**Background**

An integrator of Earth observation systems sells crop and land maps. It needs a small imaging satellite with solar wings, which it fits out for one customer at a time. Six are needed a year. It is a premium product: a failure in orbit costs more than a dear part. The maker is a precision machine shop with its own electronics assembly. Its lathe can't swing parts near 400 mm, and it has no autoclave for carbon laminates.

**Goals**

- From 500 km: ground pixels of 5 m or finer, a swath of at least 20 km, and at least ten narrow bands from visible to near infrared in one pass.
- Images stay sharp through a 15 K change in the camera's temperature.
- Turn the view by 30 degrees about any axis in 20 s, and keep control of all three axes after any one actuator fails.
- Feed loads of 125 W at 28.8 V nominal in direct sunlight. A 35 minute eclipse at that load may use a third of the battery's charge.
- Change the orbit by at least 400 m/s in all.
- The camera set can be exchanged for another customer's without opening the platform.

**Constraints**

- Platform of 50 kg; whole satellite at most 100 kg at launch.
- Folded size within 700 x 650 x 850 mm, the last along the launcher's axis.
- Launcher port: 15 inch, 24 holes for 1/4-28 screws on a 381 mm circle.
- Launch loads: 10 g on the whole satellite and 20 g on single units, in any direction.
- The wings open once in orbit, lock without power and report it. On the ground they must fold again by hand.
- Arming, charging and propellant filling are reached on the launcher with the wings folded.
- Five years in vacuum without service.

# The design

**What the numbers ask for**

With 5 µm pixels, a 5 m ground pixel from 500 km needs a focal length of 500 mm. I take 626 mm, which gives 4.0 m, and a line of 6,144 pixels then covers 24.5 km.

The load draws 125 W / 28.8 V = 4.3 A. The satellite comes to about 80 kg: 50 kg of platform and 30 kg of cameras and their bay. At 10 g that is 7.8 kN, acting about 0.3 m from the launcher joint.

**Three telescopes, not one**

A line detector carries four rows, so four bands. One telescope would need three detectors side by side. Each housing is 30 mm wide and each line 31 mm long, so the field would be about 67 mm across, while the central baffle has a bore of 46 mm. A wider baffle would block more of the mirror. Three equal cameras with different filters give twelve bands and 18 equal sets of parts a year.

**Holding focus without a mechanism**

At f/3.6 a 5 µm pixel allows 18 µm of defocus. A change in mirror spacing reaches the detector about six times enlarged. Aluminium tubes alone would move the focus some 25 µm a kelvin.

So the tubes slide in a seam, and four 7 mm rods of alloy 42 set the spacing. Their 253 mm grow 1.27 µm a kelvin. About 60 mm of aluminium reaching back to the mirrors grows 1.4 µm. The difference moves the focus by under 1 µm a kelvin. Large glass is potted in 2 mm silicone rings. A ground shim sets each camera's focus once, on a collimator.

**Wings that fold, on a body that turns**

A string of 18 cells gives 0.5 A, and each 400 x 424 mm panel holds two. Four panels on the 28.8 V bus give 115 W, too little; five give 144 W. One sits on the front wall and four form two wings, with a span of 2,160 mm.

Wing drives would add motors and rotating contacts. The wheels turn the whole body anyway, so the wings are fixed once open. The outer panel folds 180 degrees, cell face to cell face, and the pair folds 90 degrees onto a side wall as wide as a panel is long.

Springs open the hinges. On a root line two springs still give 2 x 48 N mm/rad x 1.4 rad, about 135 N mm, at the stop. Sprung latches with tapered noses wedge the wing onto its stop. On every hinge line a switch, pressed by a hinge's heel at its stop, reports that the line is fully open. The root lines have it besides the switch on the side wall, which shows only that the wing has left that wall. It is glued behind the root fork's web, in the open corner between side and front wall, and takes 0.74 N x 16 mm = 12 N mm of the springs' 135. For folding, a drift pushes each latch back.

I leave out a damper, so the hinges take the shock. The springs release about 0.7 J. Into an estimated 450 N m/rad that makes 26 N m a line, or 13 N m / 19 mm = 0.7 kN on a latch. Forks and tongues are therefore 7075-T6, anodised against cold welding. The root fork's web spans 27 mm, is 18 mm high and at least 2.5 mm thick, and has a 3 mm hole for the switch's plunger. The heel bends it with 0.7 kN x 27 mm / 8 = 2.4 N m. On 15 x 2.5² / 6 = 16 mm³ that makes 150 MPa, and about 2.2 times as much at the hole's edge, 330 of 503. Leads cross each hinge along its pin axis, where they only twist.

**A box of sandwich walls between two milled plates**

A 20 mm wall with 1 mm aluminium skins weighs about 6.7 kg/m². A solid sheet of the same stiffness would be 13 mm thick and weigh 35 kg/m². Carbon skins would be lighter still, but the shop has no autoclave to cure them. Skins are laser-cut and bonded to bought honeycomb, with turned inserts potted in.

The deck frame and launcher plate are milled from 6061-T6 with ribs at 80 mm, which carry the equipment's threads. Four posts join them. At six a year, milling and turning from stock beat any casting tool.

The launcher ring is 394 mm across, too large for the lathe, so it is milled from 7075-T6 plate. With the separation ring it stands 92 mm high, which houses the thruster with 3 mm to spare. Launch bending puts 4 x 2.4 kN m / (24 x 0.381 m) = 1.0 kN on the worst of its 24 M6 screws, each tightened to 7 kN.

The cameras hang on a 526 x 446 mm sandwich plate under four milled isogrid walls. Its oversize holes let each wall stand 0.8 mm in or out.

At 10 g sideways the 30 kg of cameras and bay pull with 2.9 kN on the lips of the two walls along the load. With two lip screws an end wall would slip: each would take 0.74 kN, while friction holds only 4.5 kN x 0.15 = 0.68 kN. So ears at the lip's corners, beside the body panel, take two more screws into the corner posts, which makes 0.37 kN a screw. The load acts about 0.21 m below the screws. This tipping falls on the two walls across the load, with four screws each and at least 0.44 m apart: 2.9 kN x 0.21 m / (0.44 m x 4) = 0.35 kN a screw. Even both on one screw would make only 0.5 kN.

**Turning: torque needed and torque given**

With the wings open I estimate at most 7 kg m². Turning 30 degrees in 20 s takes 4 x 7 x 0.524 / 20² = 0.037 N m and stores 0.37 N m s.

Each wheel's motor gives 0.04 N m/A x 1.5 A = 0.06 N m lasting, and 0.1 N m at peak. The steel rim weighs 0.62 kg and stores about 1 N m s at 5,600 rpm. The rotor runs in two 608 bearings. At 20 g it puts 0.8 kg x 196 m/s² = 0.16 kN along the shaft. With shocks I allow for 0.4 kN, of the 0.68 kN that a bearing takes. A ring ground to a 0.01 mm gap stops the rotor's lift.

Three wheels lie along the body axes. A fourth, equally inclined to all three, replaces any of them. Three magnetic rods unload the wheels.

**Power, battery and xenon**

The array is switched straight onto the bus. A tracking converter would use its full 43 V and 216 W, but would put one more power stage in the array's only path to the bus. I accept the loss.

The battery has 24 cells: 24 x 3.6 V x 3.5 Ah = 302 Wh. It stands on phenolic feet. With about 0.38 W/K lost, its 10 W heater holds it 26 K above the plate.

Cold gas at 70 s would need about 35 kg for 400 m/s. A bought Hall thruster at 1,400 s gives 1,400 x 9.81 x ln(80/77) = 525 m/s from 3 kg of xenon. Sensors, radios, releases and thruster are all bought.

**Assembly and access**

Wheels and gyro go onto the open deck frame; tank, battery and electronics trays onto the launcher plate. Posts join the two, and the harness is laced to bars on six posts. Each wall's own wiring ends in plugs, so a wall comes off without cutting a lead. The deck panel closes the platform, then come the bay walls, the cameras on their plate, and the wings. The arming plug and charging socket are on the back wall, and the fill valve is outside the launcher ring.

**Check against the brief**

- Pixel, swath, bands: met, with 4.0 m, 24.5 km and twelve. Sharpness is to be tested on the collimator.
- 15 K change: met for even heating, under 15 µm of 18. Gradients are to be tested.
- 30 degrees in 20 s: met by estimate for the turn alone, about 16 s at lasting torque. Settling in the other 4 s is to be tested. With one wheel lost, control remains, but that axis takes about 21 s. With one rod lost the wheels still steer; unloading them with two is to be worked out.
- 125 W in sunlight: met at 28.8 V with new cells facing the Sun, 144 W. On an empty battery, at 24.3 V, the array gives only 122 W. What is left after five years is to be tested; it must be 87 % of the new current.
- Eclipse: met with a new battery, 73 of 302 Wh, or 24 %, and until it fades to 219 Wh.
- 400 m/s: met, 525 m/s.
- Exchange of cameras: met, with 18 screws and six outside connectors.
- Mass: met for the whole by estimate, about 80 of 100 kg. The platform isn't shown: at about 50 of 50 kg it has no reserve. It is to be weighed. Milling more out of the launcher plate's 8 mm middle and the battery block's solid sides can save roughly half a kilogram; a larger excess needs lighter bought units.
- Folded size: met, about 611 x 571 x 754 mm over hinges, star trackers and switch plungers, of 700 x 650 x 850.
- Port: met, with 24 threads 1/4-28 on a 381 mm circle.
- Launch loads: ring screws, lip screws and wheel stops are worked out. The mounts of cameras, tank, battery and folded wings at 20 g still have to be; then the whole is to be tested.
- Wings: locking without power, reporting on all four hinge lines and refolding by hand are provided; opening is to be tested. Locking itself isn't reported: the switches sense the heels, so the latches need sensing too.
- Access on the launcher: met for arming and charging, on the open back wall. The fill valve stands in the gap of about 70 mm between ring and folded wing, which is to be tried with the filling tool.
- Five years: not shown. The battery's wear over some 28,000 eclipses, the wheel bearings' life and the electronics' radiation dose are to be worked out, then tested.
- Cost: not costed.

**Where it is weak**

- Over a 95 minute orbit with 35 minutes of eclipse the array averages about 90 W, so 125 W can't run all the time. Whether it must is to be asked of the buyer: that takes 125 x 95 / 60 = 198 W, so at least seven panels. The thruster's supply takes up to 250 W, so burns lean on the battery, and their length is to be worked out.
- At full speed a wheel motor needs 23.5 V, and an empty battery gives 24.3 V. Little torque is left there, so the rods must keep the wheels well below it.
- Four bands at full resolution make about 434 Mb/s of the detector's 440. A lower orbit would exceed it and need a faster detector.
- Latching stresses the root forks to an estimated 330 MPa of 503.

design.py (build123d, millimetres) builds the pieces and their assembly, and ends with product, the parts list, where each made piece names the folder of its shop programs. Its other words: bodies: what moves as one, the first standing still; joins: how the copies of a body hold; joints: a tree, each at 0 in the pose drawn; stops: copies that meet at the end of a range; followers: pushed along until they touch; springs: their two ends; cables: drawn only; order: each copy with the way it comes from, and how far; show: about six seconds of the product at work; stands: false if it is held, hung or bolted down; bends: pressed aside as the other moves; yearly: how many are made in a year; spec: the ratings, loads, sizes and flows of such a product; drives: what moves each axis; balances: it walks, flies, swims or balances. Part 1 of 5:

FILE: design.py
"""Imaging microsatellite: a 50 kg platform with two folding solar wings and three telescopes.

z runs from the telescope mouths to the launcher ring, x along the wings, and the cells face -y.
"""

import math
from itertools import accumulate

from build123d import *


# ---------------------------------------------------------------- sizes
# Screws
PITCH = {2: 0.4, 3: 0.5, 4: 0.7, 5: 0.8, 6: 1, 6.35: 0.907, 8: 1.25, 10: 1}
TAP_DRILL = {2: 1.6, 3: 2.5, 4: 3.3, 5: 4.2, 6: 5, 6.35: 5.5, 8: 6.8, 10: 9}
FINE = {6.35: "1/4-28 UNF", 10: "M10 x 1"}
CLEAR = {2: 2.4, 3: 3.4, 4: 4.5, 5: 5.5, 6: 6.6}
HEAD = {2: (3.8, 1.5), 3: (5.5, 2.5), 4: (7, 3), 5: (8.5, 4), 6: (10, 5), 6.35: (9.5, 4.8)}  # ISO 4762: head, key
THREAD_DEPTH = {2: 5, 3: 8, 4: 12.5, 5: 13.5, 6: 14}
SINK, WASHER_D, WASHER_T = {3: 6.8, 4: 9}, 10, 1

# Platform frame
CORE_X, CORE_Y, RIM = 480, 400, 20
FRAME_Z, FRAME_T = 372, 20
TOP_Z, TOP_T, TOP_WEB = 628, 30, 2.5
RIB_W, RIB_PITCH, POCKET_R = 8, 80, 6.5
POST_FOOT, POST_FOOT_T, POST_SCREW_Y = 36, 20, 172
POST_CBORE, POST_GRIP = 10, 14
WELL_FLOOR = 8
HOIST_Y, HOIST_THREAD, HOIST_DEPTH = 102, 8, 16  # for four swivel hoist rings in the launcher plate's rim
FLOOR_Z, ROOF_Z = FRAME_Z + FRAME_T, TOP_Z + TOP_T

# Launcher ring: 15 inch port, 24 holes 1/4-28 UNF on a circle of 381
RING_PCD, RING_HOLES, RING_THREAD, RING_THREAD_DEPTH = 381, 24, 6.35, 14
RING_OD, RING_WALL, RING_H = 394, 13, 62
# Between the port's threads, 24 screws M6 clamp the wall itself onto a round rib of the plate, with 7 kN each; two dowels locate it, one in a slot
RING_GRIP, RING_CBORE, RING_RIB = 48, 10.5, 15
DOWEL_D, DOWEL_L, DOWEL_PRESS, DOWEL_SLIP, DOWEL_SLOT, DOWEL_DEPTH = 6, 20, 5.98, 6.05, 7, 12
# The half of a 15 inch separation ring that flies along; it parts beyond the magnetometer and the panels
FLYAWAY_H, FLYAWAY_FLANGE, FLYAWAY_WALL, FLYAWAY_LAND, FLYAWAY_SCREW = 30, 6, 4, (159, 182), 15.9
FLYAWAY_HOLE = 7.14  # 9/32 inch, ASME B18.2.8 normal fit

WALL_T, SKIN_T, WALL_H = 20, 1, 270
WALL_MID = FRAME_Z + WALL_H / 2
COMB_PITCH, COMB_DEPTH = 8, 1.5
SPOOL_D, SPOOL_WAIST, SPOOL_FLANGE, POTTING = 12, 9, 3, 0.1
LOW_ROW, HIGH_ROW = FRAME_Z + FRAME_T / 2, 634
END_ROWS, SIDE_ROWS, SIDE_SCREW_Y = (483, 583), (452, 552), (-130, -75, 75, 130)
EDGE_X, EDGE_Y = CORE_X / 2 - RIM / 2, CORE_Y / 2 - RIM / 2
LONG_ROW, SHORT_ROW = (-200, -100, 0, 100, 200), (-150, -50, 50, 150)
WIRE_HOLE, SOCKET_HOLE, GROMMET_WALL, SOCKET_INSERT_D, SOCKET_THREAD = 6, 12, 1, 16, 10

# Payload bay
EARTH_Z, LIP_T = 160, 3
BAY_Z = EARTH_Z + WALL_T
BAY_X, BAY_Y, BAY_H = CORE_X + 2 * (WALL_T + LIP_T), CORE_Y + 2 * (WALL_T + LIP_T), FRAME_Z - BAY_Z
GRID_T, GRID_DEPTH, GRID_FOOT_T, GRID_FOOT_H, GRID_SCREW_IN = 11, 9, 18, 20, 13
GRID_PITCH, GRID_ROW, GRID_ROWS, GRID_RIB, GRID_R = 32, 28, 6, 2.5, 2.5
GRID_BASE, GRID_MARGIN, GRID_SHIFT, NODE_D, NODE_DEPTH = 10, 8, 8, 3, 6
END_LIP_H, SIDE_LIP_H, LIP_R, TAB_W, TAB_H = 28, 20, 10, 200, 40
END_LIP_ROWS, LIP_EAR_W, LIP_EAR_H = (LOW_ROW, 406), 24, 14  # the upper row goes through the lip's ears into the corner posts
# Each isogrid wall is laid on the platform by itself; the Earth plate comes last, and its holes let a wall stand 0.8 in or out
RIM_HOLE = CLEAR[6]

# Solar panels
PANEL_L, PANEL_H, PANEL_T, PANEL_SKIN = 400, 424, 8, 0.5
WING_Y, WING_Z, WING_ROOT = -210, 512, 270
BODY_PANEL_Z, SPACER_L, SPACER_D = 523, 13, 14
BODY_PANEL_SCREWS = [(x, y) for x in (-30, 30) for y in (-70, 70)]  # near the middle, so that the panel's growth in the Sun doesn't make them slip
CELL_L, CELL_W, CELL_T, CELL_CROP, CELL_PITCH, ROW_PITCH = 80, 40, 0.5, 13.5, 41, 83.5
TAB_L, TAB_B, TAB_PITCH, TAB_STRIP, LINK_L, LINKS_AT, FEED_D = 12, 7, 16, 2, 7, (-21, -10, 1, 21), 2
FILM_T, FILM_ROOM = 0.125, 0.5  # polyimide between the cells and the skin, and its room round hinges and fittings
LOOP_H, LOOP_T = 1.3, 0.025  # each link is an arch of foil, which stays elastic over the 0.12 that the skin works between two cells
# Each circuit is 18 cells in series: (first edge, row, cells) of its four strings
CIRCUITS = [[(-188, 2 * s, 7), (145, 2 * s, 1), (-147, s, 7), (start, 0, 3)] for s, start in ((1, -161), (-1, 39))]
STRINGS = CIRCUITS[0] + CIRCUITS[1]
PANEL_INSERT_D, HARD_L, HARD_W = 10, 30, 44  # the hinges are screwed to solid blocks between the skins
DIODE_AT, DIODE_SIZE = (-90, -42), (30, 18, 6)
WIRE_Z, CLIP_X, CLIP_Y, CLIP_SIZE, LEAD_D = -PANEL_T - 3.5, 170, -74, (8, 8, 6), 2

# Hold-down and snubbers
STACK_GAP = 10
FITTING_D, FITTING_T, FITTING_SHANK = 38, 3, 24
CONE_BASE, CONE_TIP, CONE_H, CONE_BORE, CUP_MOUTH = 22, 13, 12, 5, 26
SEAT_MOUTH, SEAT_FLOOR, NUT_RECESS, NUT_AF, NUT_T, NUT_GAP = 18, 10, 9, 5.5, 1.5, 0.7
NUT_FLOOR, SEAT_RELIEF = STACK_GAP - CONE_H - 0.2 - NUT_T - NUT_GAP, 0.3  # the cones seat on their flanks, clear of the floor
SNUBBER_X, SNUBBER_Y, SNUBBER_D, SNUBBER_SHANK = -181, 102, 20, 6
SNUBBER_BASE, SNUBBER_TIP, SNUBBER_H, SNUBBER_CUP_T = 11, 7, 8, 4
# Squeezed rubber steadies the stowed panels and pushes them off, with about 12 N a pad
SNUBBER_PAD_T, SNUBBER_SQUEEZE, BUFFER_D, BUFFER_SQUEEZE, BUFFER_Y = 1.5, 0.3, 12, 0.5, 120
SNUBBER_FLOOR = STACK_GAP - SNUBBER_H + SNUBBER_SQUEEZE - SNUBBER_PAD_T
RELEASE_NOSE, RELEASE_BODY, RELEASE_L, RELEASE_SCREW_R = 22, 32, 32, 23

# Hinges: the pin is z, the moving leaf points along +x and lies on the plane y = PIN_OFF
HINGE_SPAN, PIN_OFF, PIN_D, PIN_BORE = 200, STACK_GAP / 2, 3, 3.05
PIN_HEAD, PIN_TIP, PIN_GROOVE, E_CLIP = (5, 1), 2, (2.3, 0.65), (6, 1.94, 0.6)  # DIN 6799 2.3: outside, mouth, thickness
FORK_W, TONGUE_W, LEAF_L, LEAF_T, LEAF_R, KNUCKLE_R = 36, 26, 22, 4.5, 2, 4
LEAF_SCREW, FORK_SCREW_Z = 15, 8
HEEL, STOP_X, WEB_TOP, LUG_TOP, CATCH_Y = 22.5, -2.5, 4.2, 15, 13.5
THRUST_GAP, THRUST_T, THRUST_D = 0.6, 0.5, 7  # one hinge of a line has the washers, the other floats
COIL_R, COIL_ROOM, COIL_POCKET, LEG_L, GROOVE_W, SLEEVE_D = 3.75, 18.4, 4.2, 8, 2.2, 5
# A line's two springs give 68 to 178 N mm (outer) and 135 to 287 N mm (root), over twice what latch, switch, lead and friction take
OUTER_SPRING, ROOT_SPRING = (0.9, 17, 110), (1.1, 14.25, 80)  # wire, turns, degrees of preload
COIL_L = COIL_ROOM - GROOVE_W
GAP_END, GAP_R = 6, 1.5  # the root fork's lugs run on along its leaf as ribs, past the rounded end of the gap
LUG_RUN = 6  # the outer fork's lugs run on along its leaf too, beside the folded tongue, and take the latch's load into it
# The latch's tapered nose wedges the heel onto its stop; the shock of latching, 13 N m a hinge, puts 690 N on it
LATCH_X, LATCH_Y, LATCH_D, LATCH_BORE, LATCH_GUIDE, LATCH_COLLAR, LATCH_TAIL_D = 1.25, 19, 3.5, 3.55, 10, (4, 1.5), 2.5
LATCH_BITE, LATCH_RESERVE, LATCH_TRAVEL, LATCH_NOSE, LATCH_TAPER, LATCH_HOLE = 2, 0.8, 3, 3, 6, 3.6
# With the tongue floated right over, the free latch still clears the ramp's toe by 0.6, and the lug by 0.4 when pushed home
RAMP_L, RAMP_RISE, RAMP_TRIM, GRUB_D, GRUB_L = 9, 4, 4.1, 5, 5  # the ramp has a dry film of PTFE; the latch's hole stays bare, so that the nose holds
LATCH_SPRING_D, LATCH_SPRING_WIRE, LATCH_SPRING_COILS, LATCH_SPRING_FREE = 3.6, 0.25, 8, 13
LATCH_SPRING_L = TONGUE_W - LATCH_GUIDE - LATCH_RESERVE - LATCH_COLLAR[1] - GRUB_L
LATCH_TIP = LATCH_RESERVE + LATCH_GUIDE + THRUST_GAP + LATCH_BITE
ROOT_PIN = (WING_ROOT - PIN_OFF, WING_Y + PANEL_T + PIN_OFF)
OUTER_PIN = (WING_ROOT + PANEL_L + PIN_OFF, WING_Y - PIN_OFF)
HOLD_Y = ROOT_PIN[1] + PIN_OFF + PANEL_L / 2

# Sealed subminiature microswitch 12.8 x 6.5 x 5.8 with a long plunger and leads at one end
SWITCH_L, SWITCH_H, SWITCH_T, SWITCH_PD, SWITCH_GUIDE = 12.8, 6.5, 5.8, 2, 5
SWITCH_PRESS, SWITCH_TRAVEL, SWITCH_HOLE, ROOT_SWITCH_AT = 1.2, 2, 3, (-120, 25)

CAMERAS_AT = [(0, -97), (142, 105), (-142, 105)]
CELL_OD, MOUTH_D, CELL_H, APERTURE, LIP_Z, LENS_Z = 200, 190, 50, 180, 22, 26
LENS_D, LENS_T, LENS_HOLE, SOCKET_D = 184, 14, 40, 188.1
LUG_Z, LUG_W, LUG_ROOT, LUG_TIP, LUG_FILLET = 20, 16, 103, 114, 3.5
ROD_R, ROD_D, ROD_Z, ROD_SEAT, ROD_GUIDE, LOCK_ROWS, LOCK_L = 107, 7, 27, 7.05, 7.2, (32, 42), 6
ROD_ANGLES = (45, 135, 225, 315)
# The tubes slide in their seam, so the rods alone space the mirrors: 253 of rod grows as the 60 of aluminium that reach back
# to the mirrors do, and the focus moves under 1 um a kelvin, of the 18 um that a pixel allows
TUBE_OD, SEAM_Z, SEAM_GAP, SPIGOT_D, SPIGOT_ID, SPIGOT_L = 196, 76, 0.5, 188.04, 181, 8
FLANGE_T, FLANGE_D, EAR_R, EAR_W = 8, 210, 126, 18
FLANGE_Z = EARTH_Z - FLANGE_T
HOUSING_OD, HOUSING_TOP, CAMERA_HOLE, CAMERA_NOTCH = 194, 280, 196, 16
BACK_T, BACK_SPIGOT, BACK_FIT, BACK_EAR_W, BACK_SCREW_R = 10, 3, 0.14, 12, 93.5
BOSS_D, BOSS_Z, CAP_T, BOSS_WALL = 88, 4, 2, 3
# Ritchey-Chretien, 626 mm f/3.6, behind a plate of no power, with two lenses that flatten the field: from 450 to 890 nm the
# spot is under 3 um rms all along the line. Vertex, thickness there, and radius of curvature of each
PRIMARY_Z, PRIMARY_T, PRIMARY_R, PRIMARY_CONIC, PRIMARY_D, PRIMARY_HOLE = 241, 25, 554, -1.34, 174, 60
SECONDARY_Z, SECONDARY_T, SECONDARY_R, SECONDARY_CONIC, SECONDARY_D = 66, 12, 361.1, -11.7, 76
FIELD_Z, FIELD_T, FIELD_R, FIELD_D = 258, 6, (84, 178), 48
FLATTENER_Z, FLATTENER_T, FLATTENER_R, FLATTENER_D = 279, 4, 83, 50
# Large glass is aligned on a collimator and potted in rings of silicone, which keep the metal's growth from it
BOND, SECONDARY_BOND_L, PRIMARY_BOND_Z, PRIMARY_BOND_L = 2, 8, 244, 16
MOUNT_Z, SKIRT_Z, PILOT_D, PILOT_L, PILOT_FIT = LENS_Z + LENS_T + 0.5, 94, 20, 3, 0.03
MOUNT_T = SECONDARY_Z - SECONDARY_T - MOUNT_Z
HUB_D, HUB_T, HUB_SCREW_R, HUB_PILOT_L, BAFFLE_OD, BAFFLE_ID, BAFFLE_L = 84, 10, 35, 7, 50, 46, 112
MIRROR_HUB_Z, STEM_D = HOUSING_TOP - BACK_SPIGOT, PRIMARY_HOLE - 2 * BOND
# 6144 pixels of 5 um: 4 m on the ground and a swath of 25 km from 500 km. Each camera has four bands of its own, and is focused for them
DETECTOR, FILTER = (40, 30, 3), (34, 24, 1)
BANDS = {"Visible": "490, 530, 560 and 610", "Red-edge": "665, 705, 740 and 783", "Infrared": "800, 830, 865 and 885"}
# The shim is milled from 6 mm plate and ground to the focus that a collimator finds, anywhere from 0.5 to 5.8
FOCUS_SHIM, SHIM_STOCK, FOCUS_WINDOW, FOCAL_TRAY_H = 3, 6, 80, 20
HEATER_T, HEATER_Z, HEATER_W, BATTERY_HEATER = 0.3, 210, 40, (80, 60)

# Electronics trays and boards
TRAY_L, TRAY_W, TRAY_H, TRAY_WALL, TRAY_FLOOR, TRAY_R, LID_T = 132, 116, 22, 3, 2.5, 6, 2
TRAY_SCREWS = [(x, y) for x in (-60, 60) for y in (-52, 52)]
TRAY_CORNER, BOSS_H, BOARD_BOSS_D, NOTCH_W = 12, 8, 8, 22
BOARD_L, BOARD_W, BOARD_T, BOARD_R, BOARD_HOLE = 122, 88, 1.6, 3, 3.2
BOARD_SCREWS = [(x, y) for x in (-42, 42) for y in (-38, 38)]
PORTS, SOCKET_X, SOCKET_SIZE, PLUG_SIZE = (-30, 0, 30), 56.5, (12, 24, 8), (14, 24, 9)  # MIL-DTL-83513, 15 ways
SHELL_SIZE, PACK_SHELL, COAX_BODY, COAX_X = (14, 6), (21, 7), 7, -2
SHELL_X, SHELL_L, ROUND_PLUG_L, BOOT_D, BOOT_END = SOCKET_SIZE[0] / 2, 9, 26, 7, 15
MATE_X = SHELL_X + SHELL_L - 4
STRIP_SIZE, STRIP_SHELL, STRIP_PLUG_L, FLANGE_SMA = (14, 22, 4.5), (5, 18, 2.5), 12, (12.7, 1.6, 10)  # connectors on the walls
TRAY_Y, POWER_X, BATTERY_X, STACK_X, SUPPLY_X = 132, -100, 140, 140, -130

# Battery: 8 in series, 3 in parallel
CELL_D, CELL_LEN, CELL_BORE, CELL_GRID, CELL_COLUMNS, CELL_ROWS = 18.5, 65, 18.75, 20, 6, 4
BATTERY_H, BATTERY_COVER_T, BAR_T, BAR_W, SENSE_Y = 60, 12, 0.5, 12, 42
CELL_NUB, CELL_RING, WELD_SLOT, INSULATOR = (6.6, 1.2), (18, 8, 1), (8, 1.2), (124, 91, 0.5)
PACK_SCREWS, LEAD_NOTCH, THERMISTOR = [(0, -52), (0, 52)], 20, (8, 5, 2)  # the pack is shut by itself; its leads are potted in the notch and end in one plug
# It stands on insulating feet: they, the screws and the leads pass 0.08 W/K and it radiates 0.3, so 10 W keep it 26 K above the plate
PACK_FOOT_D, PACK_FOOT_H = 12, 5

# Reaction wheel, 1 N m s
WHEEL_OD, WHEEL_ID, WHEEL_RIM_Z, WHEEL_FLOOR, WHEEL_LUG_T, WHEEL_LUG_D = 140, 120, 20, 3, 8, 12
WHEEL_SCREWS = [(x, y) for x in (-64, 64) for y in (-40, 40)]
PORT_X, PORT_W, PORT_Z = 73, 26, 11
RING_SEAL_T, PORT_SEAL, PURGE_SEAL = 1, (13.5, 10.2), (9, 5.2)  # DIN 7603
SEAL_ID, SEAL_CORD, SEAL_GROOVE_W, SEAL_GROOVE_H, COVER_SCREW_R = 124, 1.5, 2, 1.15, 67
TOWER_D, TOWER_Z, CAP_SCREW_R, LEAD_SLOT = 55, 32, 24, 7
BEARING_BORE, BEARING_OD, BEARING_W, BEARING_SPLIT, SHIELD_T, LOW_BEARING_Z, SHOULDER_D, SHOULDER_H = 8, 22, 7, 12.5, 0.3, 2.5, 19, 0.7
MOTOR_OD, MOTOR_STACK, MOTOR_ENDS, MOTOR_GAP_D, MOTOR_GAP, MOTOR_BORE, MOTOR_RIM = 40, 8, 3.6, 25.5, 0.4, 17, 1.5
MOTOR_SEAT, BEARING_SEAT, LEAD_IN, LEAD_ANGLE = MOTOR_OD + 0.05, BEARING_OD + 0.02, 0.4, 180
RETAINER_OD, RETAINER_ID, RETAINER_T, RETAINER_SCREW_R, RETAINER_Z = 37, SHOULDER_D, 2, 14, LOW_BEARING_Z + BEARING_W
LOW_JOURNAL = BEARING_BORE + 0.005  # k5
MOTOR_Z, MOTOR_SLOTS, MOTOR_POLES, ROTOR_OVER = 15.5, 12, 14, 2
HIGH_BEARING_Z, WAVE_H, WAVE_T, WAVE_OD, WAVE_ID = 29, 1, 0.25, 18.6, 15.3
THRUST_RING_H, LAUNCH_GAP = 2, 0.01
CAP_FLANGE, CAP_BOSS_D, CAP_TOP = 3, 28, 39.5
ABUTMENT_D, COLLAR_D, COLLAR_Z, HUB_Z, HUB_TOP, FLY_HUB_D = 10.5, 20, 12, 41, 52, 18
FLY_OD, FLY_ID, FLY_Z, FLY_RIM_TOP, FLY_WEB, FLY_KNEE = 116, 90, 21.5, 40, 3, 30
SPOKES, SPOKE_W, WINDOW_R, BALANCE_HOLES, BALANCE_R = 6, 8, (18, 42), 24, 52
KEY_W, KEY_L, KEY_SEAT = 2, 8, 1.2
# A black code ring under the rim shows the bright steel in its slots; two heads, a quarter of a line out of step, count 1024 a turn
CODE_R, CODE_W, CODE_T, CODE_LINES, CODE_SLOT, CODE_SPIGOT, HEAD_GAP, HEAD_LINES = 51, 9, 0.2, 256, (4, 0.6), 0.8, 2, 8.25
COVER_T, COVER_KNEE, COVER_TOP, COVER_CROWN = 1.5, 44, 58, 14
DRIVER_OD, DRIVER_ID, DRIVER_Z, DRIVER_SCREW_R = 116, 58, 8, 43
CHEEK_T, TOE_T, TOE_L, AXLE_H, SKEW_H, SKEW_RISE = 10, 8, 8, 72, 60, 35

# Torque rods, sensors and antennas
TORQUER_D, TORQUER_L, TORQUER_H, CLAMP_T, CLAMP_SCREW = 20, 200, 13, 10, 19
FOOT_T = 4
GYRO_AT, GYRO_D, GYRO_H, GYRO_SCREW_R = (0, -80), 60, 36, 36
# The star trackers look 38 degrees above the horizontal, 60 from the Earth's limb and 41 from each other
TRACKERS_AT, TRACKER_SPLAY, TRACKER_RISE, TRACKER_H, TRACKER_SEAT, TRACKER_TOES, TRACKER_FEED = ((-40, 63), (-150, 63)), 30, 45, 25, 48, (-25, 30), -58
TRACKER_BODY, TRACKER_BAFFLE, TRACKER_SCREWS = (46, 44, 50), (36, 54, 40), [(-28, -12), (28, -12), (28, 12), (-28, 12)]
SENSOR_VOLTS, TRACKER_WATTS, SUN_WATTS, MAGNETOMETER_WATTS = 5, 1.5, 0.15, 0.35  # the most that each takes while it runs
JUNCTION_AT, JUNCTION_SIZE = (0, -150), (96, 44, 30)
PATCH_T, PATCH_S, PATCH_X, PATCH_FEED = 7, 64, 44, 14
# Posts lift the antennas out of the launcher ring, and out from beside the telescopes
ROOF_PATCH_Y, ROOF_POST_H, MAST_D, MAST_H, X_PATCH_AT, S_PATCH_AT = 106, 78, 12, 124, (125, 230), (-165, 240)
SHELF_X, SHELF_T, SHELF_Y, SHELF_EAR = 150, 6, (216, 248), 12
SUN_SIZE, SUN_WINDOW, SUN_SIDE, SUN_FRONT, SUN_ROOF, SUN_SHELF = (16, 14, 4.5), (11, 2), (158, 412), (-231, 23), (-210, 165), (198, 238)
BLADE_AT, BLADE_W, BLADE_T, BLADE_H = (224, -193), 18, 7, 86
BLADE_STEPS, CLEVIS = ((46, 4), (51, 2), (70, 0)), (21, 11, 12)  # where the blade widens and what it lacks from there on
SEPARATION_H = FLYAWAY_H - FLYAWAY_FLANGE
SEPARATION_R, SEPARATION_ANGLES = 168, (105, 285)
SEPARATION_STROKE, SEPARATION_TRAVEL = 4, 5  # pressed by the half that stays on the launcher, and all that the switch allows

# The harness is laced to bars on posts
LACING_H, LACING_D, LACING_BORE, LACING_L, LACING_W, LACING_T, LACING_PITCH = 87, 8, 5, 40, 10, 2, 10
LACING_AT = [(230, -24, 180), (-230, -24, 0), (80, -36, 90), (-80, -36, 90), (50, -80, 180), (0, 0, 0)]  # x, y, angle

# Xenon propulsion
TANK_D, TANK_L, TANK_Z, TANK_NECK = 100, 290, 552, 20
# The tank hangs by its two bosses in leaf brackets. A stay fixes the blind end; the other leaf and the line's loop give as the tank grows, by up to 1 mm
BRACKET_X, BRACKET_T, BRACKET_LEAF, BRACKET_HUB, BRACKET_W, BRACKET_ARCH, BRACKET_TOE, BRACKET_TOE_T = 2 * RIB_PITCH, 8, 2, 12, 38, 6, 24, 6
BOSS_THREAD, BOSS_L, BOSS_NUT = 12, 15, (18, 6)  # M12 x 1
STAY_T, STAY_NOSE, STAY_SCREWS = 12, (16, 9), (42, 54, 66)
LINE_LOOP = (18, 48, 62)  # from the tank's mouth to its near and far side, and its reach
THRUSTER_D, THRUSTER_H, THRUSTER_FLANGE, THRUSTER_SCREW_R, THRUSTER_LEAD_Y = 70, 72, 3, 42, 56
# The thruster stands in the open on thin titanium spacers with a shield between them, and sheds its heat to space
STANDOFF_D, STANDOFF_H, SHIELD_D, SHIELD_SHEET, INLET_R, INLET_Z = 7, 8, 100, 1, 62, 25
THRUSTER_X = 7  # its axis passes through the mass centre
PIPE_D, PIPE_WALL, PIPE_BEND, STUB_L, FEED_Z = 3.175, 0.7, 10, 8, 619
FILL_AT, FILL_HOLE, FILL_H = (212, -24), 14, 17  # the fill valve stands outside the launcher ring
FLOW_X, FLOW_SIZE, FLOW_SCREWS = 195, (54, 100, 36), [(x, y) for x in (-35, 35) for y in (-44, 44)]
SUPPLY_SIZE = (140, 88, 52)


# ---------------------------------------------------------------- places
def at(point, normal, x_dir=None):
    """A place whose z points along normal."""
    return Location(Plane(origin=point, z_dir=normal, x_dir=x_dir))


def on(place, spots, z=0):
    return [place * Pos(x, y, z) for x, y in spots]


def ring(radius, count, start=0):
    return [(radius * math.cos(a), radius * math.sin(a)) for a in (math.radians(start + 360 * k / count) for k in range(count))]


def seen_from(place, others):
    """The spots of other places on this one's plane."""
    return [tuple((place.inverse() * other).position)[:2] for other in others]


UP, DOWN, FLIP, HERE = (0, 0, 1), (0, 0, -1), Rot(180, 0, 0), Location()
SIDES = (1, -1)  # right, left

FRONT = at((0, -CORE_Y / 2 - WALL_T, WALL_MID), (0, -1, 0), (1, 0, 0))
BACK = at((0, CORE_Y / 2 + WALL_T, WALL_MID), (0, 1, 0), (-1, 0, 0))
FLANKS = [at((x, 0, WALL_MID), (1, 0, 0), (0, 1, 0)) for x in (CORE_X / 2 + WALL_T, -CORE_X / 2)]
DECK, EARTH, FLOOR, CEILING, ROOF = Pos(0, 0, FRAME_Z), Pos(0, 0, BAY_Z), Pos(0, 0, FLOOR_Z), Pos(0, 0, TOP_Z), Pos(0, 0, ROOF_Z)
POSTS = [Pos(sx * EDGE_X, sy * EDGE_Y, (FLOOR_Z + TOP_Z) / 2) * Rot(0, 0, 0 if sy > 0 else 180) for sx in SIDES for sy in SIDES]
POST_SPOTS = [(sx * EDGE_X, sy * POST_SCREW_Y) for sx in SIDES for sy in SIDES]


def end_screws(s, rows, out=0):
    return [at((x * EDGE_X, s * (CORE_Y / 2 + out), z), (0, s, 0)) for x in SIDES for z in rows]


def side_screws(s, ys, rows, out=0):
    return [at((s * (CORE_X / 2 + out), y, z), (s, 0, 0)) for y in ys for z in rows]


def edge_screws(z, out=0):
    return [p for s in SIDES for p in end_screws(s, [z], out) + side_screws(s, SIDE_SCREW_Y, [z], out)]


def border(x, y):
    return [(u, s * y) for s in SIDES for u in LONG_ROW] + [(s * x, v) for s in SIDES for v in SHORT_ROW]


HOIST_SPOTS = [(sx * EDGE_X, sy * HOIST_Y) for sx in SIDES for sy in SIDES]
FLYAWAY = ROOF * Pos(0, 0, RING_H)
RING_SPOTS, DOWEL_SPOTS = ring(RING_PCD / 2, RING_HOLES, 180 / RING_HOLES), ring(RING_PCD / 2, 2)
END_SCREWS = {s: end_screws(s, [*END_ROWS, HIGH_ROW], WALL_T) for s in SIDES}
SIDE_SCREWS = {s: side_screws(s, (-EDGE_Y, EDGE_Y), SIDE_ROWS, WALL_T) + side_screws(s, SIDE_SCREW_Y, [HIGH_ROW], WALL_T) for s in SIDES}
DECK_SPOTS, EARTH_SPOTS = border(EDGE_X, EDGE_Y), border(BAY_X / 2 - GRID_SCREW_IN, BAY_Y / 2 - GRID_SCREW_IN)
END_GRIDS = [at((0, s * BAY_Y / 2, BAY_Z), (0, s, 0), (-s, 0, 0)) for s in SIDES]
SIDE_GRIDS = [at((s * BAY_X / 2, 0, BAY_Z), (s, 0, 0), (0, s, 0)) for s in SIDES]

# A solar panel's x points to its outer hinge line, its z out of the cell face
INNER_PANELS = [at((s * (WING_ROOT + PANEL_L / 2), WING_Y, WING_Z), (0, -1, 0), (s, 0, 0)) for s in SIDES]
OUTER_PANELS = [at((s * (OUTER_PIN[0] + PIN_OFF + PANEL_L / 2), WING_Y, WING_Z), (0, -1, 0), (-s, 0, 0)) for s in SIDES]
BODY_PANEL = at((0, -CORE_Y / 2 - WALL_T - SPACER_L - PANEL_T, BODY_PANEL_Z), (0, -1, 0), DOWN)
PANELS = INNER_PANELS + OUTER_PANELS + [BODY_PANEL]
HINGE_ROWS = (WING_Z - HINGE_SPAN / 2, WING_Z + HINGE_SPAN / 2)
ROOT_HINGES = [at((s * ROOT_PIN[0], ROOT_PIN[1], z), (0, 0, -s), (s, 0, 0)) for s in SIDES for z in HINGE_ROWS]
OUTER_HINGES = [at((s * OUTER_PIN[0], OUTER_PIN[1], z), (0, 0, s), (s, 0, 0)) for s in SIDES for z in HINGE_ROWS]
HINGES = ROOT_HINGES + OUTER_HINGES
LEAF_TOP = PIN_OFF - LEAF_T
TONGUE_SCREW = at((LEAF_SCREW, LEAF_TOP, 0), (0, -1, 0))
OUTER_FORK_SCREWS = [at((-LEAF_SCREW, LEAF_TOP, s * FORK_SCREW_Z), (0, -1, 0)) for s in SIDES]
ROOT_FORK_SCREWS = [Rot(0, 0, 90) * screw for screw in OUTER_FORK_SCREWS]
FORK_SPOTS = seen_from(INNER_PANELS[0], [hinge * screw for hinge in OUTER_HINGES[:2] for screw in OUTER_FORK_SCREWS])
ROOT_SPOTS = seen_from(INNER_PANELS[0], [hinge * TONGUE_SCREW for hinge in ROOT_HINGES[:2]])
TONGUE_SPOTS = seen_from(OUTER_PANELS[0], [hinge * TONGUE_SCREW for hinge in OUTER_HINGES[:2]])
HARD_POINTS = {s: [Rot(0, 0, 90 - 90 * s) * Pos(PANEL_L / 2, t * HINGE_SPAN / 2) for t in SIDES] for s in SIDES}  # on a panel's +x and -x edge
CLIP_SPOTS = {s: (s * CLIP_X, CLIP_Y) for s in SIDES}
SNUBBER_SPOTS = [(SNUBBER_X, s * SNUBBER_Y) for s in SIDES]


def string_ends(start, row, cells):
    return (start - TAB_B / 2, row * ROW_PITCH), (start + (cells - 1) * CELL_PITCH + CELL_W + TAB_B / 2, row * ROW_PITCH)


FEED_SPOTS = [spot for string in STRINGS for spot in string_ends(*string)]
RELEASES = [at((s * CORE_X / 2, HOLD_Y, WING_Z), (s, 0, 0), UP) for s in SIDES]
RELEASE_SPOTS = ring(RELEASE_SCREW_R, 3)
BUFFERS = [at((s * (CORE_X / 2 + WALL_T), BUFFER_Y, WING_Z), (s, 0, 0)) for s in SIDES]

# The root switch is pressed by the stowed panel, the outer switch and the root line's lock switch by the heel of a latched hinge; each stands STACK_GAP from it
ROOT_SWITCHES = [at((s * (WING_ROOT - STACK_GAP), ROOT_SWITCH_AT[0], WING_Z - s * ROOT_SWITCH_AT[1]), (0, 0, s), (0, -1, 0)) for s in SIDES]
OUTER_SWITCHES = [panel * at((PANEL_L / 2 + PIN_OFF + STOP_X - STACK_GAP, HINGE_SPAN / 2, -PANEL_T - SWITCH_T / 2), DOWN, (0, 1, 0)) for panel in INNER_PANELS]
LOCK_SWITCHES = [at((s * (ROOT_PIN[0] + STOP_X - STACK_GAP), ROOT_PIN[1] - PIN_OFF - PANEL_T - SWITCH_T / 2, WING_Z + s * HINGE_SPAN / 2), (0, 1, 0), (0, 0, s)) for s in SIDES]

CAMERAS = [Pos(x, y, 0) for x, y in CAMERAS_AT]
LUGS = [Rot(0, 0, a) for a in ROD_ANGLES]
ROD_SPOTS, EAR_SPOTS = ring(ROD_R, 4, ROD_ANGLES[0]), ring(EAR_R, 4, ROD_ANGLES[0])
BACK_SPOTS, HUB_SPOTS = ring(BACK_SCREW_R, 8, 22.5), ring(HUB_SCREW_R, 3, 90)


def lock_screws(out):
    return [lug * at((ROD_R, s * out, z), (0, s, 0)) for lug, s in zip(LUGS, SIDES * 2) for z in LOCK_ROWS]


# All three detector lines lie along x, across the ground track
FOCAL_Z = HOUSING_TOP + BACK_T + FOCUS_SHIM + FOCAL_TRAY_H
FOCAL_TRAYS = [camera * at((0, 0, FOCAL_Z), DOWN, (s, 0, 0)) for camera, s in zip(CAMERAS, (1, -1, 1))]
CAMERA_BACKS = [tray * Pos(0, 0, FOCAL_Z - HOUSING_TOP) * FLIP for tray in FOCAL_TRAYS]


def sag(radius, r):
    return radius - math.copysign(math.sqrt(radius ** 2 - r ** 2), radius)


def camera_opening():
    """The back plate's ears and the metering rods pass through its notches."""
    with BuildSketch() as opening:
        Circle(CAMERA_HOLE / 2)
        for angle in ROD_ANGLES[:2]:
            SlotCenterToCenter(2 * ROD_R, CAMERA_NOTCH, rotation=angle)
    return opening.sketch


# Trays hang from the launcher plate, their ports toward the middle
POWER_TRAY = at((POWER_X, -TRAY_Y, TOP_Z), DOWN, (1, 0, 0))
PROTECTION_TRAY = POWER_TRAY * Pos(0, 0, TRAY_H)
STACK = [at((STACK_X, TRAY_Y, TOP_Z - k * TRAY_H), DOWN, (-1, 0, 0)) for k in range(4)]  # computer, recorder, X-band, S-band
TRAYS = [POWER_TRAY, PROTECTION_TRAY] + STACK
COAX_PORTS = [(2, 2), (4, 2), (5, 1), (5, 2)]  # tray, port
PACK_PORT, REAR_PORTS = (1, 1), (3, 4, 5)
PORT_COUNTS = (3, 6, 3, 5, 3, 3)  # protection module and recorder have more ports at the back
DATA_PORTS = [(t, p) for t, count in enumerate(PORT_COUNTS) for p in range(count) if (t, p) not in (*COAX_PORTS, PACK_PORT)]


def port(tray, k):
    return tray * Rot(0, 0, 180 * (k in REAR_PORTS)) * Pos(SOCKET_X, PORTS[k % len(PORTS)], BOSS_H + BOARD_T)


ALL_DATA_PORTS = DATA_PORTS + [(len(TRAYS) + k, 1) for k in range(len(FOCAL_TRAYS))]
DATA_SOCKETS = [port((TRAYS + FOCAL_TRAYS)[t], p) for t, p in ALL_DATA_PORTS]
COAX_SOCKETS = [port(TRAYS[t], p) for t, p in COAX_PORTS]
COAX_AXIS = at((SHELL_X + SHELL_L, 0, SOCKET_SIZE[2] / 2), (1, 0, 0))
PACK_SOCKET = port(PROTECTION_TRAY, PACK_PORT[1])
PACK_SEAT = at((BATTERY_X, -TRAY_Y, TOP_Z), DOWN, (-1, 0, 0))
BATTERY = PACK_SEAT * Pos(0, 0, PACK_FOOT_H + BATTERY_COVER_T)
PACK_COVERS = [BATTERY * FLIP, BATTERY * Pos(0, 0, BATTERY_H)]
PACK_SENSOR = BATTERY * at((TRAY_L / 2, LEAD_NOTCH, BATTERY_H / 2), (1, 0, 0), DOWN)
CELL_OVER = (CELL_LEN - BATTERY_H) / 2
CELL_SPOTS = [((i - (CELL_COLUMNS - 1) / 2) * CELL_GRID, (j - (CELL_ROWS - 1) / 2) * CELL_GRID) for j in range(CELL_ROWS) for i in range(CELL_COLUMNS)]
CELLS = [BATTERY * Pos(x, y, BATTERY_H / 2) * (FLIP if (k // CELL_COLUMNS + (x > 0)) % 2 else HERE) * Pos(0, 0, -CELL_LEN / 2) for k, (x, y) in enumerate(CELL_SPOTS)]
GROUP_X, NEAR_BAR, FAR_BAR = 1.5 * CELL_GRID, -CELL_OVER - BAR_T, BATTERY_H + CELL_OVER
WIDE_BARS = [BATTERY * Pos(s * GROUP_X, j * CELL_GRID, z) for s in SIDES for j, z in ((-1, FAR_BAR), (0, NEAR_BAR), (1, FAR_BAR))]
LONG_BAR = BATTERY * Pos(0, GROUP_X, NEAR_BAR)
POLE_BARS = [BATTERY * Pos(s * GROUP_X, -GROUP_X, NEAR_BAR) for s in SIDES]
INSULATORS = [cover * Pos(0, 0, BATTERY_COVER_T - TRAY_FLOOR - INSULATOR[2]) for cover in PACK_COVERS]

# A cheek's x is the way its wheel faces, its y is up
UPRIGHT_TOES = (20, 20 - RIB_PITCH)
SKEW_TOE = RIB_PITCH * math.sqrt(2) - WHEEL_SCREWS[-1][0]
STANDS = [Pos(140, -120, FLOOR_Z), Pos(-130, -100, FLOOR_Z) * Rot(0, 0, 90), Pos(-RIB_PITCH, RIB_PITCH, FLOOR_Z) * Rot(0, 0, 135)]
CHEEKS = [stand * Pos(0, s * WHEEL_SCREWS[-1][0], 0) * Rot(90, 0, 0) for stand in STANDS for s in SIDES]
SKEW_WAY = (math.cos(math.radians(SKEW_RISE)), 0, math.sin(math.radians(SKEW_RISE)))
WHEELS = [STANDS[0] * at((0, 0, AXLE_H), (1, 0, 0), (0, 1, 0)), STANDS[1] * at((0, 0, AXLE_H), (1, 0, 0), (0, -1, 0)),
          STANDS[2] * at((0, 0, SKEW_H), SKEW_WAY, (0, 1, 0)), at((112, 40, FLOOR_Z), UP, (-1, 0, 0))]
WHEEL_NAMES = ("x wheel", "y wheel", "skew wheel", "z wheel")
TOE_SCREWS = [cheek * at((u, TOE_T, 0), (0, 1, 0)) for k, cheek in enumerate(CHEEKS) for u in (UPRIGHT_TOES if k < 4 else (SKEW_TOE, -SKEW_TOE))]
COVER_SPOTS, CAP_SPOTS, DRIVER_SPOTS, RETAINER_SPOTS = ring(COVER_SCREW_R, 8, 22.5), ring(CAP_SCREW_R, 3), ring(DRIVER_SCREW_R, 3, 60), ring(RETAINER_SCREW_R, 3)
WHEEL_PORT, PURGE_PORT = at((PORT_X, 0, PORT_Z), (1, 0, 0)), at((-PORT_X, 0, PORT_Z), (-1, 0, 0))
WHEEL_SOCKET = WHEEL_PORT * Pos(0, 0, RING_SEAL_T)
KEY_PLACE = at((BEARING_BORE / 2 - KEY_SEAT, 0, (HUB_Z + HUB_TOP) / 2 - 0.5), (1, 0, 0), UP)
DRIVER_HEADERS = [((44, 18), 0), ((-43, -17), 180), ((-43, 18), 0)]  # supply, phases, Hall sensors: spot and angle; their plugs enter along the board
TACHOMETER = Rot(0, 0, 100) * Pos(CODE_R, 0, DRIVER_Z + BOARD_T)

# A torque rod lies along its x
TORQUERS = [at((-120, CORE_Y / 2, 545), (0, -1, 0), (1, 0, 0)), at((-203, 40, FLOOR_Z), UP, (0, 1, 0)), at((20, -CORE_Y / 2, 497), (0, 1, 0), UP)]
CLAMPS = [[rod * Pos(s * RIB_PITCH / 2, 0, 0) for s in SIDES] for rod in TORQUERS]
CLAMP_SCREWS = [[clamp * Pos(0, s * CLAMP_SCREW, FOOT_T) for clamp in pair for s in SIDES] for pair in CLAMPS]
GYRO, JUNCTION = FLOOR * Pos(*GYRO_AT), FLOOR * Pos(*JUNCTION_AT)
GYRO_SPOTS, JUNCTION_SPOTS = ring(GYRO_SCREW_R, 4), [(s * (JUNCTION_SIZE[0] / 2 + 6), -10) for s in SIDES]
TRACKER_STANDS = [BACK * Pos(*spot) * Rot(0, 0, -s * TRACKER_SPLAY) for spot, s in zip(TRACKERS_AT, SIDES)]
TRACKER_CHEEKS = [stand * at((s * TRACKER_SCREWS[-2][0], 0, 0), (1, 0, 0), (0, 1, 0)) for stand in TRACKER_STANDS for s in SIDES]
TRACKER_TOE_SCREWS = [cheek * at((u, FOOT_T, 0), (0, 1, 0)) for cheek in TRACKER_CHEEKS for u in TRACKER_TOES]
TRACKERS = [stand * Pos(0, 0, TRACKER_H) * Rot(TRACKER_RISE, 0, 0) for stand in TRACKER_STANDS]
TRACKER_FEEDS = [stand * Pos(0, TRACKER_FEED) for stand in TRACKER_STANDS]
SHELF_Z = EARTH_Z - SHELF_T
SHELVES = [Pos(s * SHELF_X, 0, SHELF_Z) for s in SIDES]
SHELF_SPOTS = [(x, y) for x, y in EARTH_SPOTS if y > CORE_Y / 2 and x]
X_PATCH, NADIR_PATCH = (at((*spot, SHELF_Z - MAST_H), DOWN, (-1, 0, 0)) for spot in (X_PATCH_AT, S_PATCH_AT))
ZENITH_PATCH, NAV_PATCH = (ROOF * Pos(0, s * ROOF_PATCH_Y, ROOF_POST_H) * Rot(0, 0, 90) for s in SIDES)
SUNS = [*[at((s * (CORE_X / 2 + WALL_T), *SUN_SIDE), (s, 0, 0), (0, 1, 0)) for s in SIDES], BACK * Pos(30, -70), at((*SUN_SHELF, SHELF_Z), DOWN), ROOF * Pos(*SUN_ROOF), FRONT * Pos(*SUN_FRONT)]
BLADE, BLADE_SPOTS, BLADE_FEED = ROOF * Pos(*BLADE_AT), [(-18, 3), (-32, 3)], (-11, 24)
SEPARATIONS = [FLYAWAY * Rot(0, 0, a) * Pos(SEPARATION_R, 0, FLYAWAY_FLANGE) for a in SEPARATION_ANGLES]
LACING_POSTS = [FLOOR * Pos(x, y) * Rot(0, 0, angle) for x, y, angle in LACING_AT]
BODY_FEED, SUN_FEED = FRONT * Pos(-20, 60), SUNS[5] * Pos(30, 0)
SWITCH_FEEDS = [at((s * (CORE_X / 2 + WALL_T), ROOT_SWITCH_AT[0] + 16, WING_Z), (s, 0, 0)) for s in SIDES]

# Wings and payload plug in from outside, and so do the arming plug and the ground lead
WING_SOCKETS = [at((s * (CORE_X / 2 + WALL_T), -150, WING_Z), (s, 0, 0), (0, -1, 0)) for s in SIDES]
CAMERA_SOCKETS, SUN_SOCKET = [BACK * Pos(110, -87 + 26 * k) for k in range(len(CAMERAS))], BACK * Pos(-SUN_SHELF[0], -67) * Rot(0, 0, -90)
WALL_SOCKETS = WING_SOCKETS + CAMERA_SOCKETS + [SUN_SOCKET]
ANTENNA_SOCKETS = [BACK * Pos(-X_PATCH_AT[0], -67), BACK * Pos(-S_PATCH_AT[0], -9)]
SAFETY, UMBILICAL = BACK * Pos(-20, -67), BACK * Pos(-70, -67)
# Inside each wall its own wiring ends in sockets, so that it comes off with its plugs drawn: wings, side signals, body panel, front and back signals
BREAKS = [*[at((s * CORE_X / 2, socket.position.Y, WING_Z), (-s, 0, 0), (0, 1, 0)) for s, socket in zip(SIDES, WING_SOCKETS)],
          *[at((s * CORE_X / 2, -60, 450), (-s, 0, 0), UP) for s in SIDES],
          *[at((-120, -CORE_Y / 2, z), (0, 1, 0), (1, 0, 0)) for z in (470, 440)], at((-10, CORE_Y / 2, 475), (0, -1, 0), (1, 0, 0))]

TANK, FLOW = Pos(0, 0, TANK_Z), at((FLOW_X, 0, TOP_Z), DOWN, (1, 0, 0))
BRACKET_H, TANK_SHOULDER = TOP_Z - TANK_Z, BRACKET_X - BRACKET_T / 2
BRACKETS = [at((s * BRACKET_X, 0, TANK_Z), (s, 0, 0), (0, s, 0)) for s in SIDES]
BRACKET_TOES = [at((s * BRACKET_TOE, BRACKET_H - BRACKET_TOE_T, 0), (0, -1, 0)) for s in SIDES]
BRACKET_SCREWS = [bracket * toe for bracket in BRACKETS for toe in BRACKET_TOES]
STAY = at((-BRACKET_X - BRACKET_T / 2, 0, TANK_Z), (0, 1, 0), (-1, 0, 0))
STAY_FEET = [at((u, BRACKET_H, 0), (0, 1, 0)) for u in STAY_SCREWS]
STAY_SPOTS, STAY_EYE = seen_from(ROOF, [STAY * foot for foot in STAY_FEET]), at((STAY_NOSE[0], 0, 0), (1, 0, 0))
THRUSTER_Z = ROOF_Z + 2 * STANDOFF_H + SHIELD_SHEET
THRUSTER, THRUSTER_SPOTS = Pos(THRUSTER_X, 0, THRUSTER_Z), ring(THRUSTER_SCREW_R, 4, 45)
HEAT_SHIELD = ROOF * Pos(THRUSTER_X, 0, STANDOFF_H)
SUPPLY, SUPPLY_SPOTS = at((SUPPLY_X, TRAY_Y, TOP_Z), DOWN, (1, 0, 0)), TRAY_SCREWS
TANK_MOUTH, INLET_X, FLOW_INLET = TANK_SHOULDER + BOSS_L + STUB_L, FILL_AT[0], TOP_Z - FLOW_SIZE[2] - STUB_L
FLOW_OUTLET = FLOW_X - FLOW_SIZE[0] / 2 - STUB_L
TANK_LINE = [(0, 0, 0), (LINE_LOOP[0], 0, 0), *[(x, LINE_LOOP[2], 0) for x in LINE_LOOP[:2]], (INLET_X - TANK_MOUTH, 0, 0), (INLET_X - TANK_MOUTH, 0, FLOW_INLET - TANK_Z)]
FEED_LINE = [(0, 0, 0), (THRUSTER_X + INLET_R - FLOW_OUTLET, 0, 0), (THRUSTER_X + INLET_R - FLOW_OUTLET, 0, THRUSTER_Z + INLET_Z - FEED_Z)]


def patch_feet(place, d):
    return on(place, [(s * (d / 2 + 5), 0) for s in SIDES])


def patch_feed(place):
    return place * Pos(0, PATCH_FEED)


MASTS = patch_feet(X_PATCH, PATCH_X) + patch_feet(NADIR_PATCH, PATCH_S)

ROOF_POSTS = patch_feet(ZENITH_PATCH, PATCH_S) + patch_feet(NAV_PATCH, PATCH_S)

# What is potted into each sandwich panel and cut through it, as spots on its face
FRONT_SPOOLS = seen_from(FRONT, END_SCREWS[-1] + end_screws(-1, END_LIP_ROWS))
PANEL_SPOOLS = seen_from(FRONT, on(BODY_PANEL, BODY_PANEL_SCREWS))  # over these the skins have holes for the body panel's M4 screws
FRONT_INSERTS = seen_from(FRONT, CLAMP_SCREWS[2])
FRONT_CUTS = [(WIRE_HOLE, seen_from(FRONT, [BODY_FEED, SUN_FEED]))]
BACK_SPOOLS = seen_from(BACK, END_SCREWS[1] + end_screws(1, END_LIP_ROWS))
BACK_INSERTS, BACK_SOCKETS = seen_from(BACK, CLAMP_SCREWS[0] + TRACKER_TOE_SCREWS), seen_from(BACK, [SAFETY, UMBILICAL])
BACK_CUTS = [(SOCKET_HOLE, seen_from(BACK, [*CAMERA_SOCKETS, SUN_SOCKET])), (WIRE_HOLE, seen_from(BACK, [SUNS[2], *TRACKER_FEEDS, *ANTENNA_SOCKETS]))]
SIDE_SPOOLS = seen_from(FLANKS[0], SIDE_SCREWS[1] + side_screws(1, SIDE_SCREW_Y, [LOW_ROW]))
SIDE_INSERTS = seen_from(FLANKS[0], [hinge * screw for hinge in ROOT_HINGES[:2] for screw in ROOT_FORK_SCREWS] + on(RELEASES[0], RELEASE_SPOTS))
SIDE_CUTS = [(RELEASE_NOSE + 1, [(HOLD_Y, WING_Z - WALL_MID)]), (SOCKET_HOLE, seen_from(FLANKS[0], WING_SOCKETS[:1])), (WIRE_HOLE, seen_from(FLANKS[0], [SUNS[0], SWITCH_FEEDS[0]]))]
EARTH_MOUNTS = seen_from(EARTH, [place for camera in CAMERAS for place in on(camera, EAR_SPOTS)])
FRONT_WALL = ((CORE_X, WALL_H), FRONT_SPOOLS, PANEL_SPOOLS + FRONT_INSERTS, FRONT_CUTS)
BACK_WALL = ((CORE_X, WALL_H), BACK_SPOOLS, BACK_INSERTS, BACK_CUTS, BACK_SOCKETS)
SIDE_WALL = ((CORE_Y, WALL_H), SIDE_SPOOLS, SIDE_INSERTS, SIDE_CUTS)
DECK_PANEL = ((CORE_X, CORE_Y), DECK_SPOTS, [], [])
EARTH_PANEL = ((BAY_X, BAY_Y), EARTH_MOUNTS, [], [(camera_opening(), CAMERAS_AT)], [], EARTH_SPOTS)
# The string wires are potted in their feed holes with silicone
FITTING_CUTS = [(FITTING_SHANK + POTTING, [(0, 0)]), (SNUBBER_SHANK + POTTING, SNUBBER_SPOTS), (FEED_D, FEED_SPOTS)]
FILM_CUTS = [(FITTING_D + 2 * FILM_ROOM, [(0, 0)]), (SNUBBER_D + 2 * FILM_ROOM, SNUBBER_SPOTS), (FEED_D, FEED_SPOTS)]

# Screws of the equipment on the two plates
FLOOR_LUG_SCREWS = TOE_SCREWS + on(WHEELS[3], WHEEL_SCREWS, WHEEL_LUG_T)
FLOOR_FOOT_SCREWS = CLAMP_SCREWS[1] + on(GYRO, GYRO_SPOTS, FOOT_T) + on(JUNCTION, JUNCTION_SPOTS, FOOT_T)
CEILING_FOOT_SCREWS = on(FLOW, FLOW_SCREWS, FOOT_T) + on(SUPPLY, SUPPLY_SPOTS, FOOT_T)
ROOF_FOOT_SCREWS = on(BLADE, BLADE_SPOTS, FOOT_T)


# ---------------------------------------------------------------- features that many pieces share
HANGING, STANDING = (Align.CENTER, Align.CENTER, Align.MAX), (Align.CENTER, Align.CENTER, Align.MIN)


def drill(places, d, depth):
    """Holes that go in against each place's z."""
    if places:
        with Locations(*places):
            Cylinder(d / 2, depth, align=HANGING, mode=Mode.SUBTRACT)


def tap(places, d, depth=None):
    """Blind threads, drilled three pitches deeper."""
    depth = depth or THREAD_DEPTH[d]
    drill(places, d, depth)
    drill(places, TAP_DRILL[d], depth + round(3 * PITCH[d], 1))


def countersink(places, depth, d=4):
    """For ISO 10642."""
    drill(places, CLEAR[d], depth)
    with Locations(*places):
        Cone(CLEAR[d] / 2, SINK[d] / 2, (SINK[d] - CLEAR[d]) / 2, align=HANGING, mode=Mode.SUBTRACT)


def section(*points):
    """Half a turned section as (radius, z); a third figure chamfers that corner."""
    corners = []
    for k, (r, z, *lead) in enumerate(points):
        here = Vector(r, z)
        ways = [(Vector(points[i % len(points)][:2]) - here).normalized() for i in (k - 1, k + 1)]
        corners += [here + way * lead[0] for way in ways] if lead else [here]
    with BuildSketch(Plane.XZ) as half:
        with BuildLine():
            Polyline(*corners, close=True)
        make_face()
    return half.sketch


def turned(*points):
    with BuildPart() as piece:
        revolve(section(*points), Axis.Z)
    return piece.part


def sleeve(outer, inner, length):
    return turned((inner / 2, 0), (outer / 2, 0), (outer / 2, length), (inner / 2, length))


def o_ring(bore, cord):
    with BuildPart() as seal:
        Torus((bore + cord) / 2, cord / 2)
    return seal.part


def rounded(points, radii):
    """A closed outline whose corners have these radii."""
    with BuildSketch() as outline:
        with BuildLine():
            Polyline(*points, close=True)
        make_face()
        for point, radius in zip(points, radii):
            if radius:
                fillet(outline.vertices().sort_by_distance(point)[0], radius)
    return outline.sketch


def mirrored(points):
    """The right half of an outline, and its left half after it."""
    return [*points, *[(-x, y) for x, y in reversed(points)]]


def hex_socket(z, key, depth):
    with BuildSketch(Plane.XY.offset(z)) as hexagon:
        RegularPolygon(key / 2, 6, major_radius=False)
    extrude(hexagon.sketch, amount=-depth, mode=Mode.SUBTRACT)


# ---------------------------------------------------------------- screws
def make_cap_screw(d, length):
    head, key = HEAD[d]
    with BuildPart() as screw:
        revolve(section((0, -length), (d / 2, -length, 0.12 * d), (d / 2, 0), (head / 2, 0), (head / 2, d, 0.1 * d), (0, d)), Axis.Z)
        hex_socket(d, key, 0.55 * d)
    return screw.part


def make_washer_screw(length):
    """M5 with a captive washer, whose underside is the origin."""
    with BuildPart() as screw:
        with Locations((0, 0, WASHER_T)):
            add(make_cap_screw(5, length))
        Cylinder(WASHER_D / 2, WASHER_T, align=STANDING)
    return screw.part


def make_sunk_screw(d, length):
    head = 1.12 * d
    with BuildPart() as screw:
        revolve(section((0, -length), (d / 2, -length, 0.1 * d), (d / 2, d / 2 - head), (head, 0), (0, 0)), Axis.Z)
        hex_socket(0, HEAD[d][1] - 0.5, 0.37 * d)
    return screw.part


def make_lip_screw():
    """ISO 7380 M5 x 35, whose low head leaves room for the stowed wing."""
    with BuildPart() as screw:
        with BuildSketch(Plane.XZ):
            with BuildLine():
                Polyline((1.9, 2.75), (0, 2.75), (0, -35), (1.9, -35), (2.5, -34.4), (2.5, 0), (4.75, 0), (4.75, 0.4))
                RadiusArc((1.9, 2.75), (4.75, 0.4), 5)
            make_face()
        revolve(axis=Axis.Z)
        hex_socket(2.75, 3, 1.6)
    return screw.part


def make_nut(d, flats, height):
    with BuildPart() as nut:
        with BuildSketch():
            RegularPolygon(flats / 2, 6, major_radius=False)
            Circle(d / 2, mode=Mode.SUBTRACT)
        extrude(amount=height)
    return nut.part


def make_dowel():
    return turned((0, 0), (DOWEL_D / 2, 0, 0.6), (DOWEL_D / 2, DOWEL_L, 0.6), (0, DOWEL_L))


def make_latch_screw():
    with BuildPart() as screw:
        revolve(section((0, -GRUB_L), (GRUB_D / 2, -GRUB_L, 0.6), (GRUB_D / 2, 0, 0.3), (0, 0)), Axis.Z)
        hex_socket(0, 2.5, 2)
    return screw.part


# ---------------------------------------------------------------- platform frame
def bays(half, count):
    """The gaps between ribs at RIB_PITCH, from rim to rim."""
    ribs = [k * RIB_PITCH for k in range(-count, count + 1)]
    return list(zip([RIM - half] + [r + RIB_W / 2 for r in ribs], [r - RIB_W / 2 for r in ribs] + [half - RIM]))


def pockets(cells):
    with BuildSketch() as layout:
        for (x0, x1), (y0, y1) in cells:
            with Locations(((x0 + x1) / 2, (y0 + y1) / 2)):
                RectangleRounded(x1 - x0, y1 - y0, POCKET_R)
    return layout.sketch


def ring_pockets(cells):
    """The same, on either side of the rib under the launcher ring."""
    with BuildSketch() as rib:
        Circle((RING_PCD + RING_RIB) / 2 + POCKET_R)
        Circle((RING_PCD - RING_RIB) / 2 - POCKET_R, mode=Mode.SUBTRACT)
    with BuildSketch() as paths:
        for (x0, x1), (y0, y1) in cells:
            with Locations(((x0 + x1) / 2, (y0 + y1) / 2)):
                Rectangle(x1 - x0 - 2 * POCKET_R, y1 - y0 - 2 * POCKET_R)
        add(rib.sketch, mode=Mode.SUBTRACT)
    return [Face(path.outer_wire().offset_2d(POCKET_R)) for path in paths.faces() if path.area > POCKET_R ** 2]


def make_deck_frame():
    origin = DECK.inverse()
    with BuildPart() as frame:
        Box(CORE_X, CORE_Y, FRAME_T, align=STANDING)
        extrude(pockets([(x, y) for x in bays(CORE_X / 2, 2) for y in bays(CORE_Y / 2, 2)]), amount=FRAME_T, mode=Mode.SUBTRACT)
        tap(on(Pos(0, 0, FRAME_T), seen_from(DECK, FLOOR_LUG_SCREWS + FLOOR_FOOT_SCREWS + LACING_POSTS)), 4)
        tap([Pos(x, y) * FLIP for x, y in DECK_SPOTS], 5)
        tap([origin * place for place in edge_screws(LOW_ROW)], 5)
        drill([Pos(x, y) * FLIP for x, y in POST_SPOTS], CLEAR[5], FRAME_T)
        drill([Pos(x, y) * FLIP for x, y in POST_SPOTS], POST_CBORE, FRAME_T - POST_GRIP)
    return frame.part
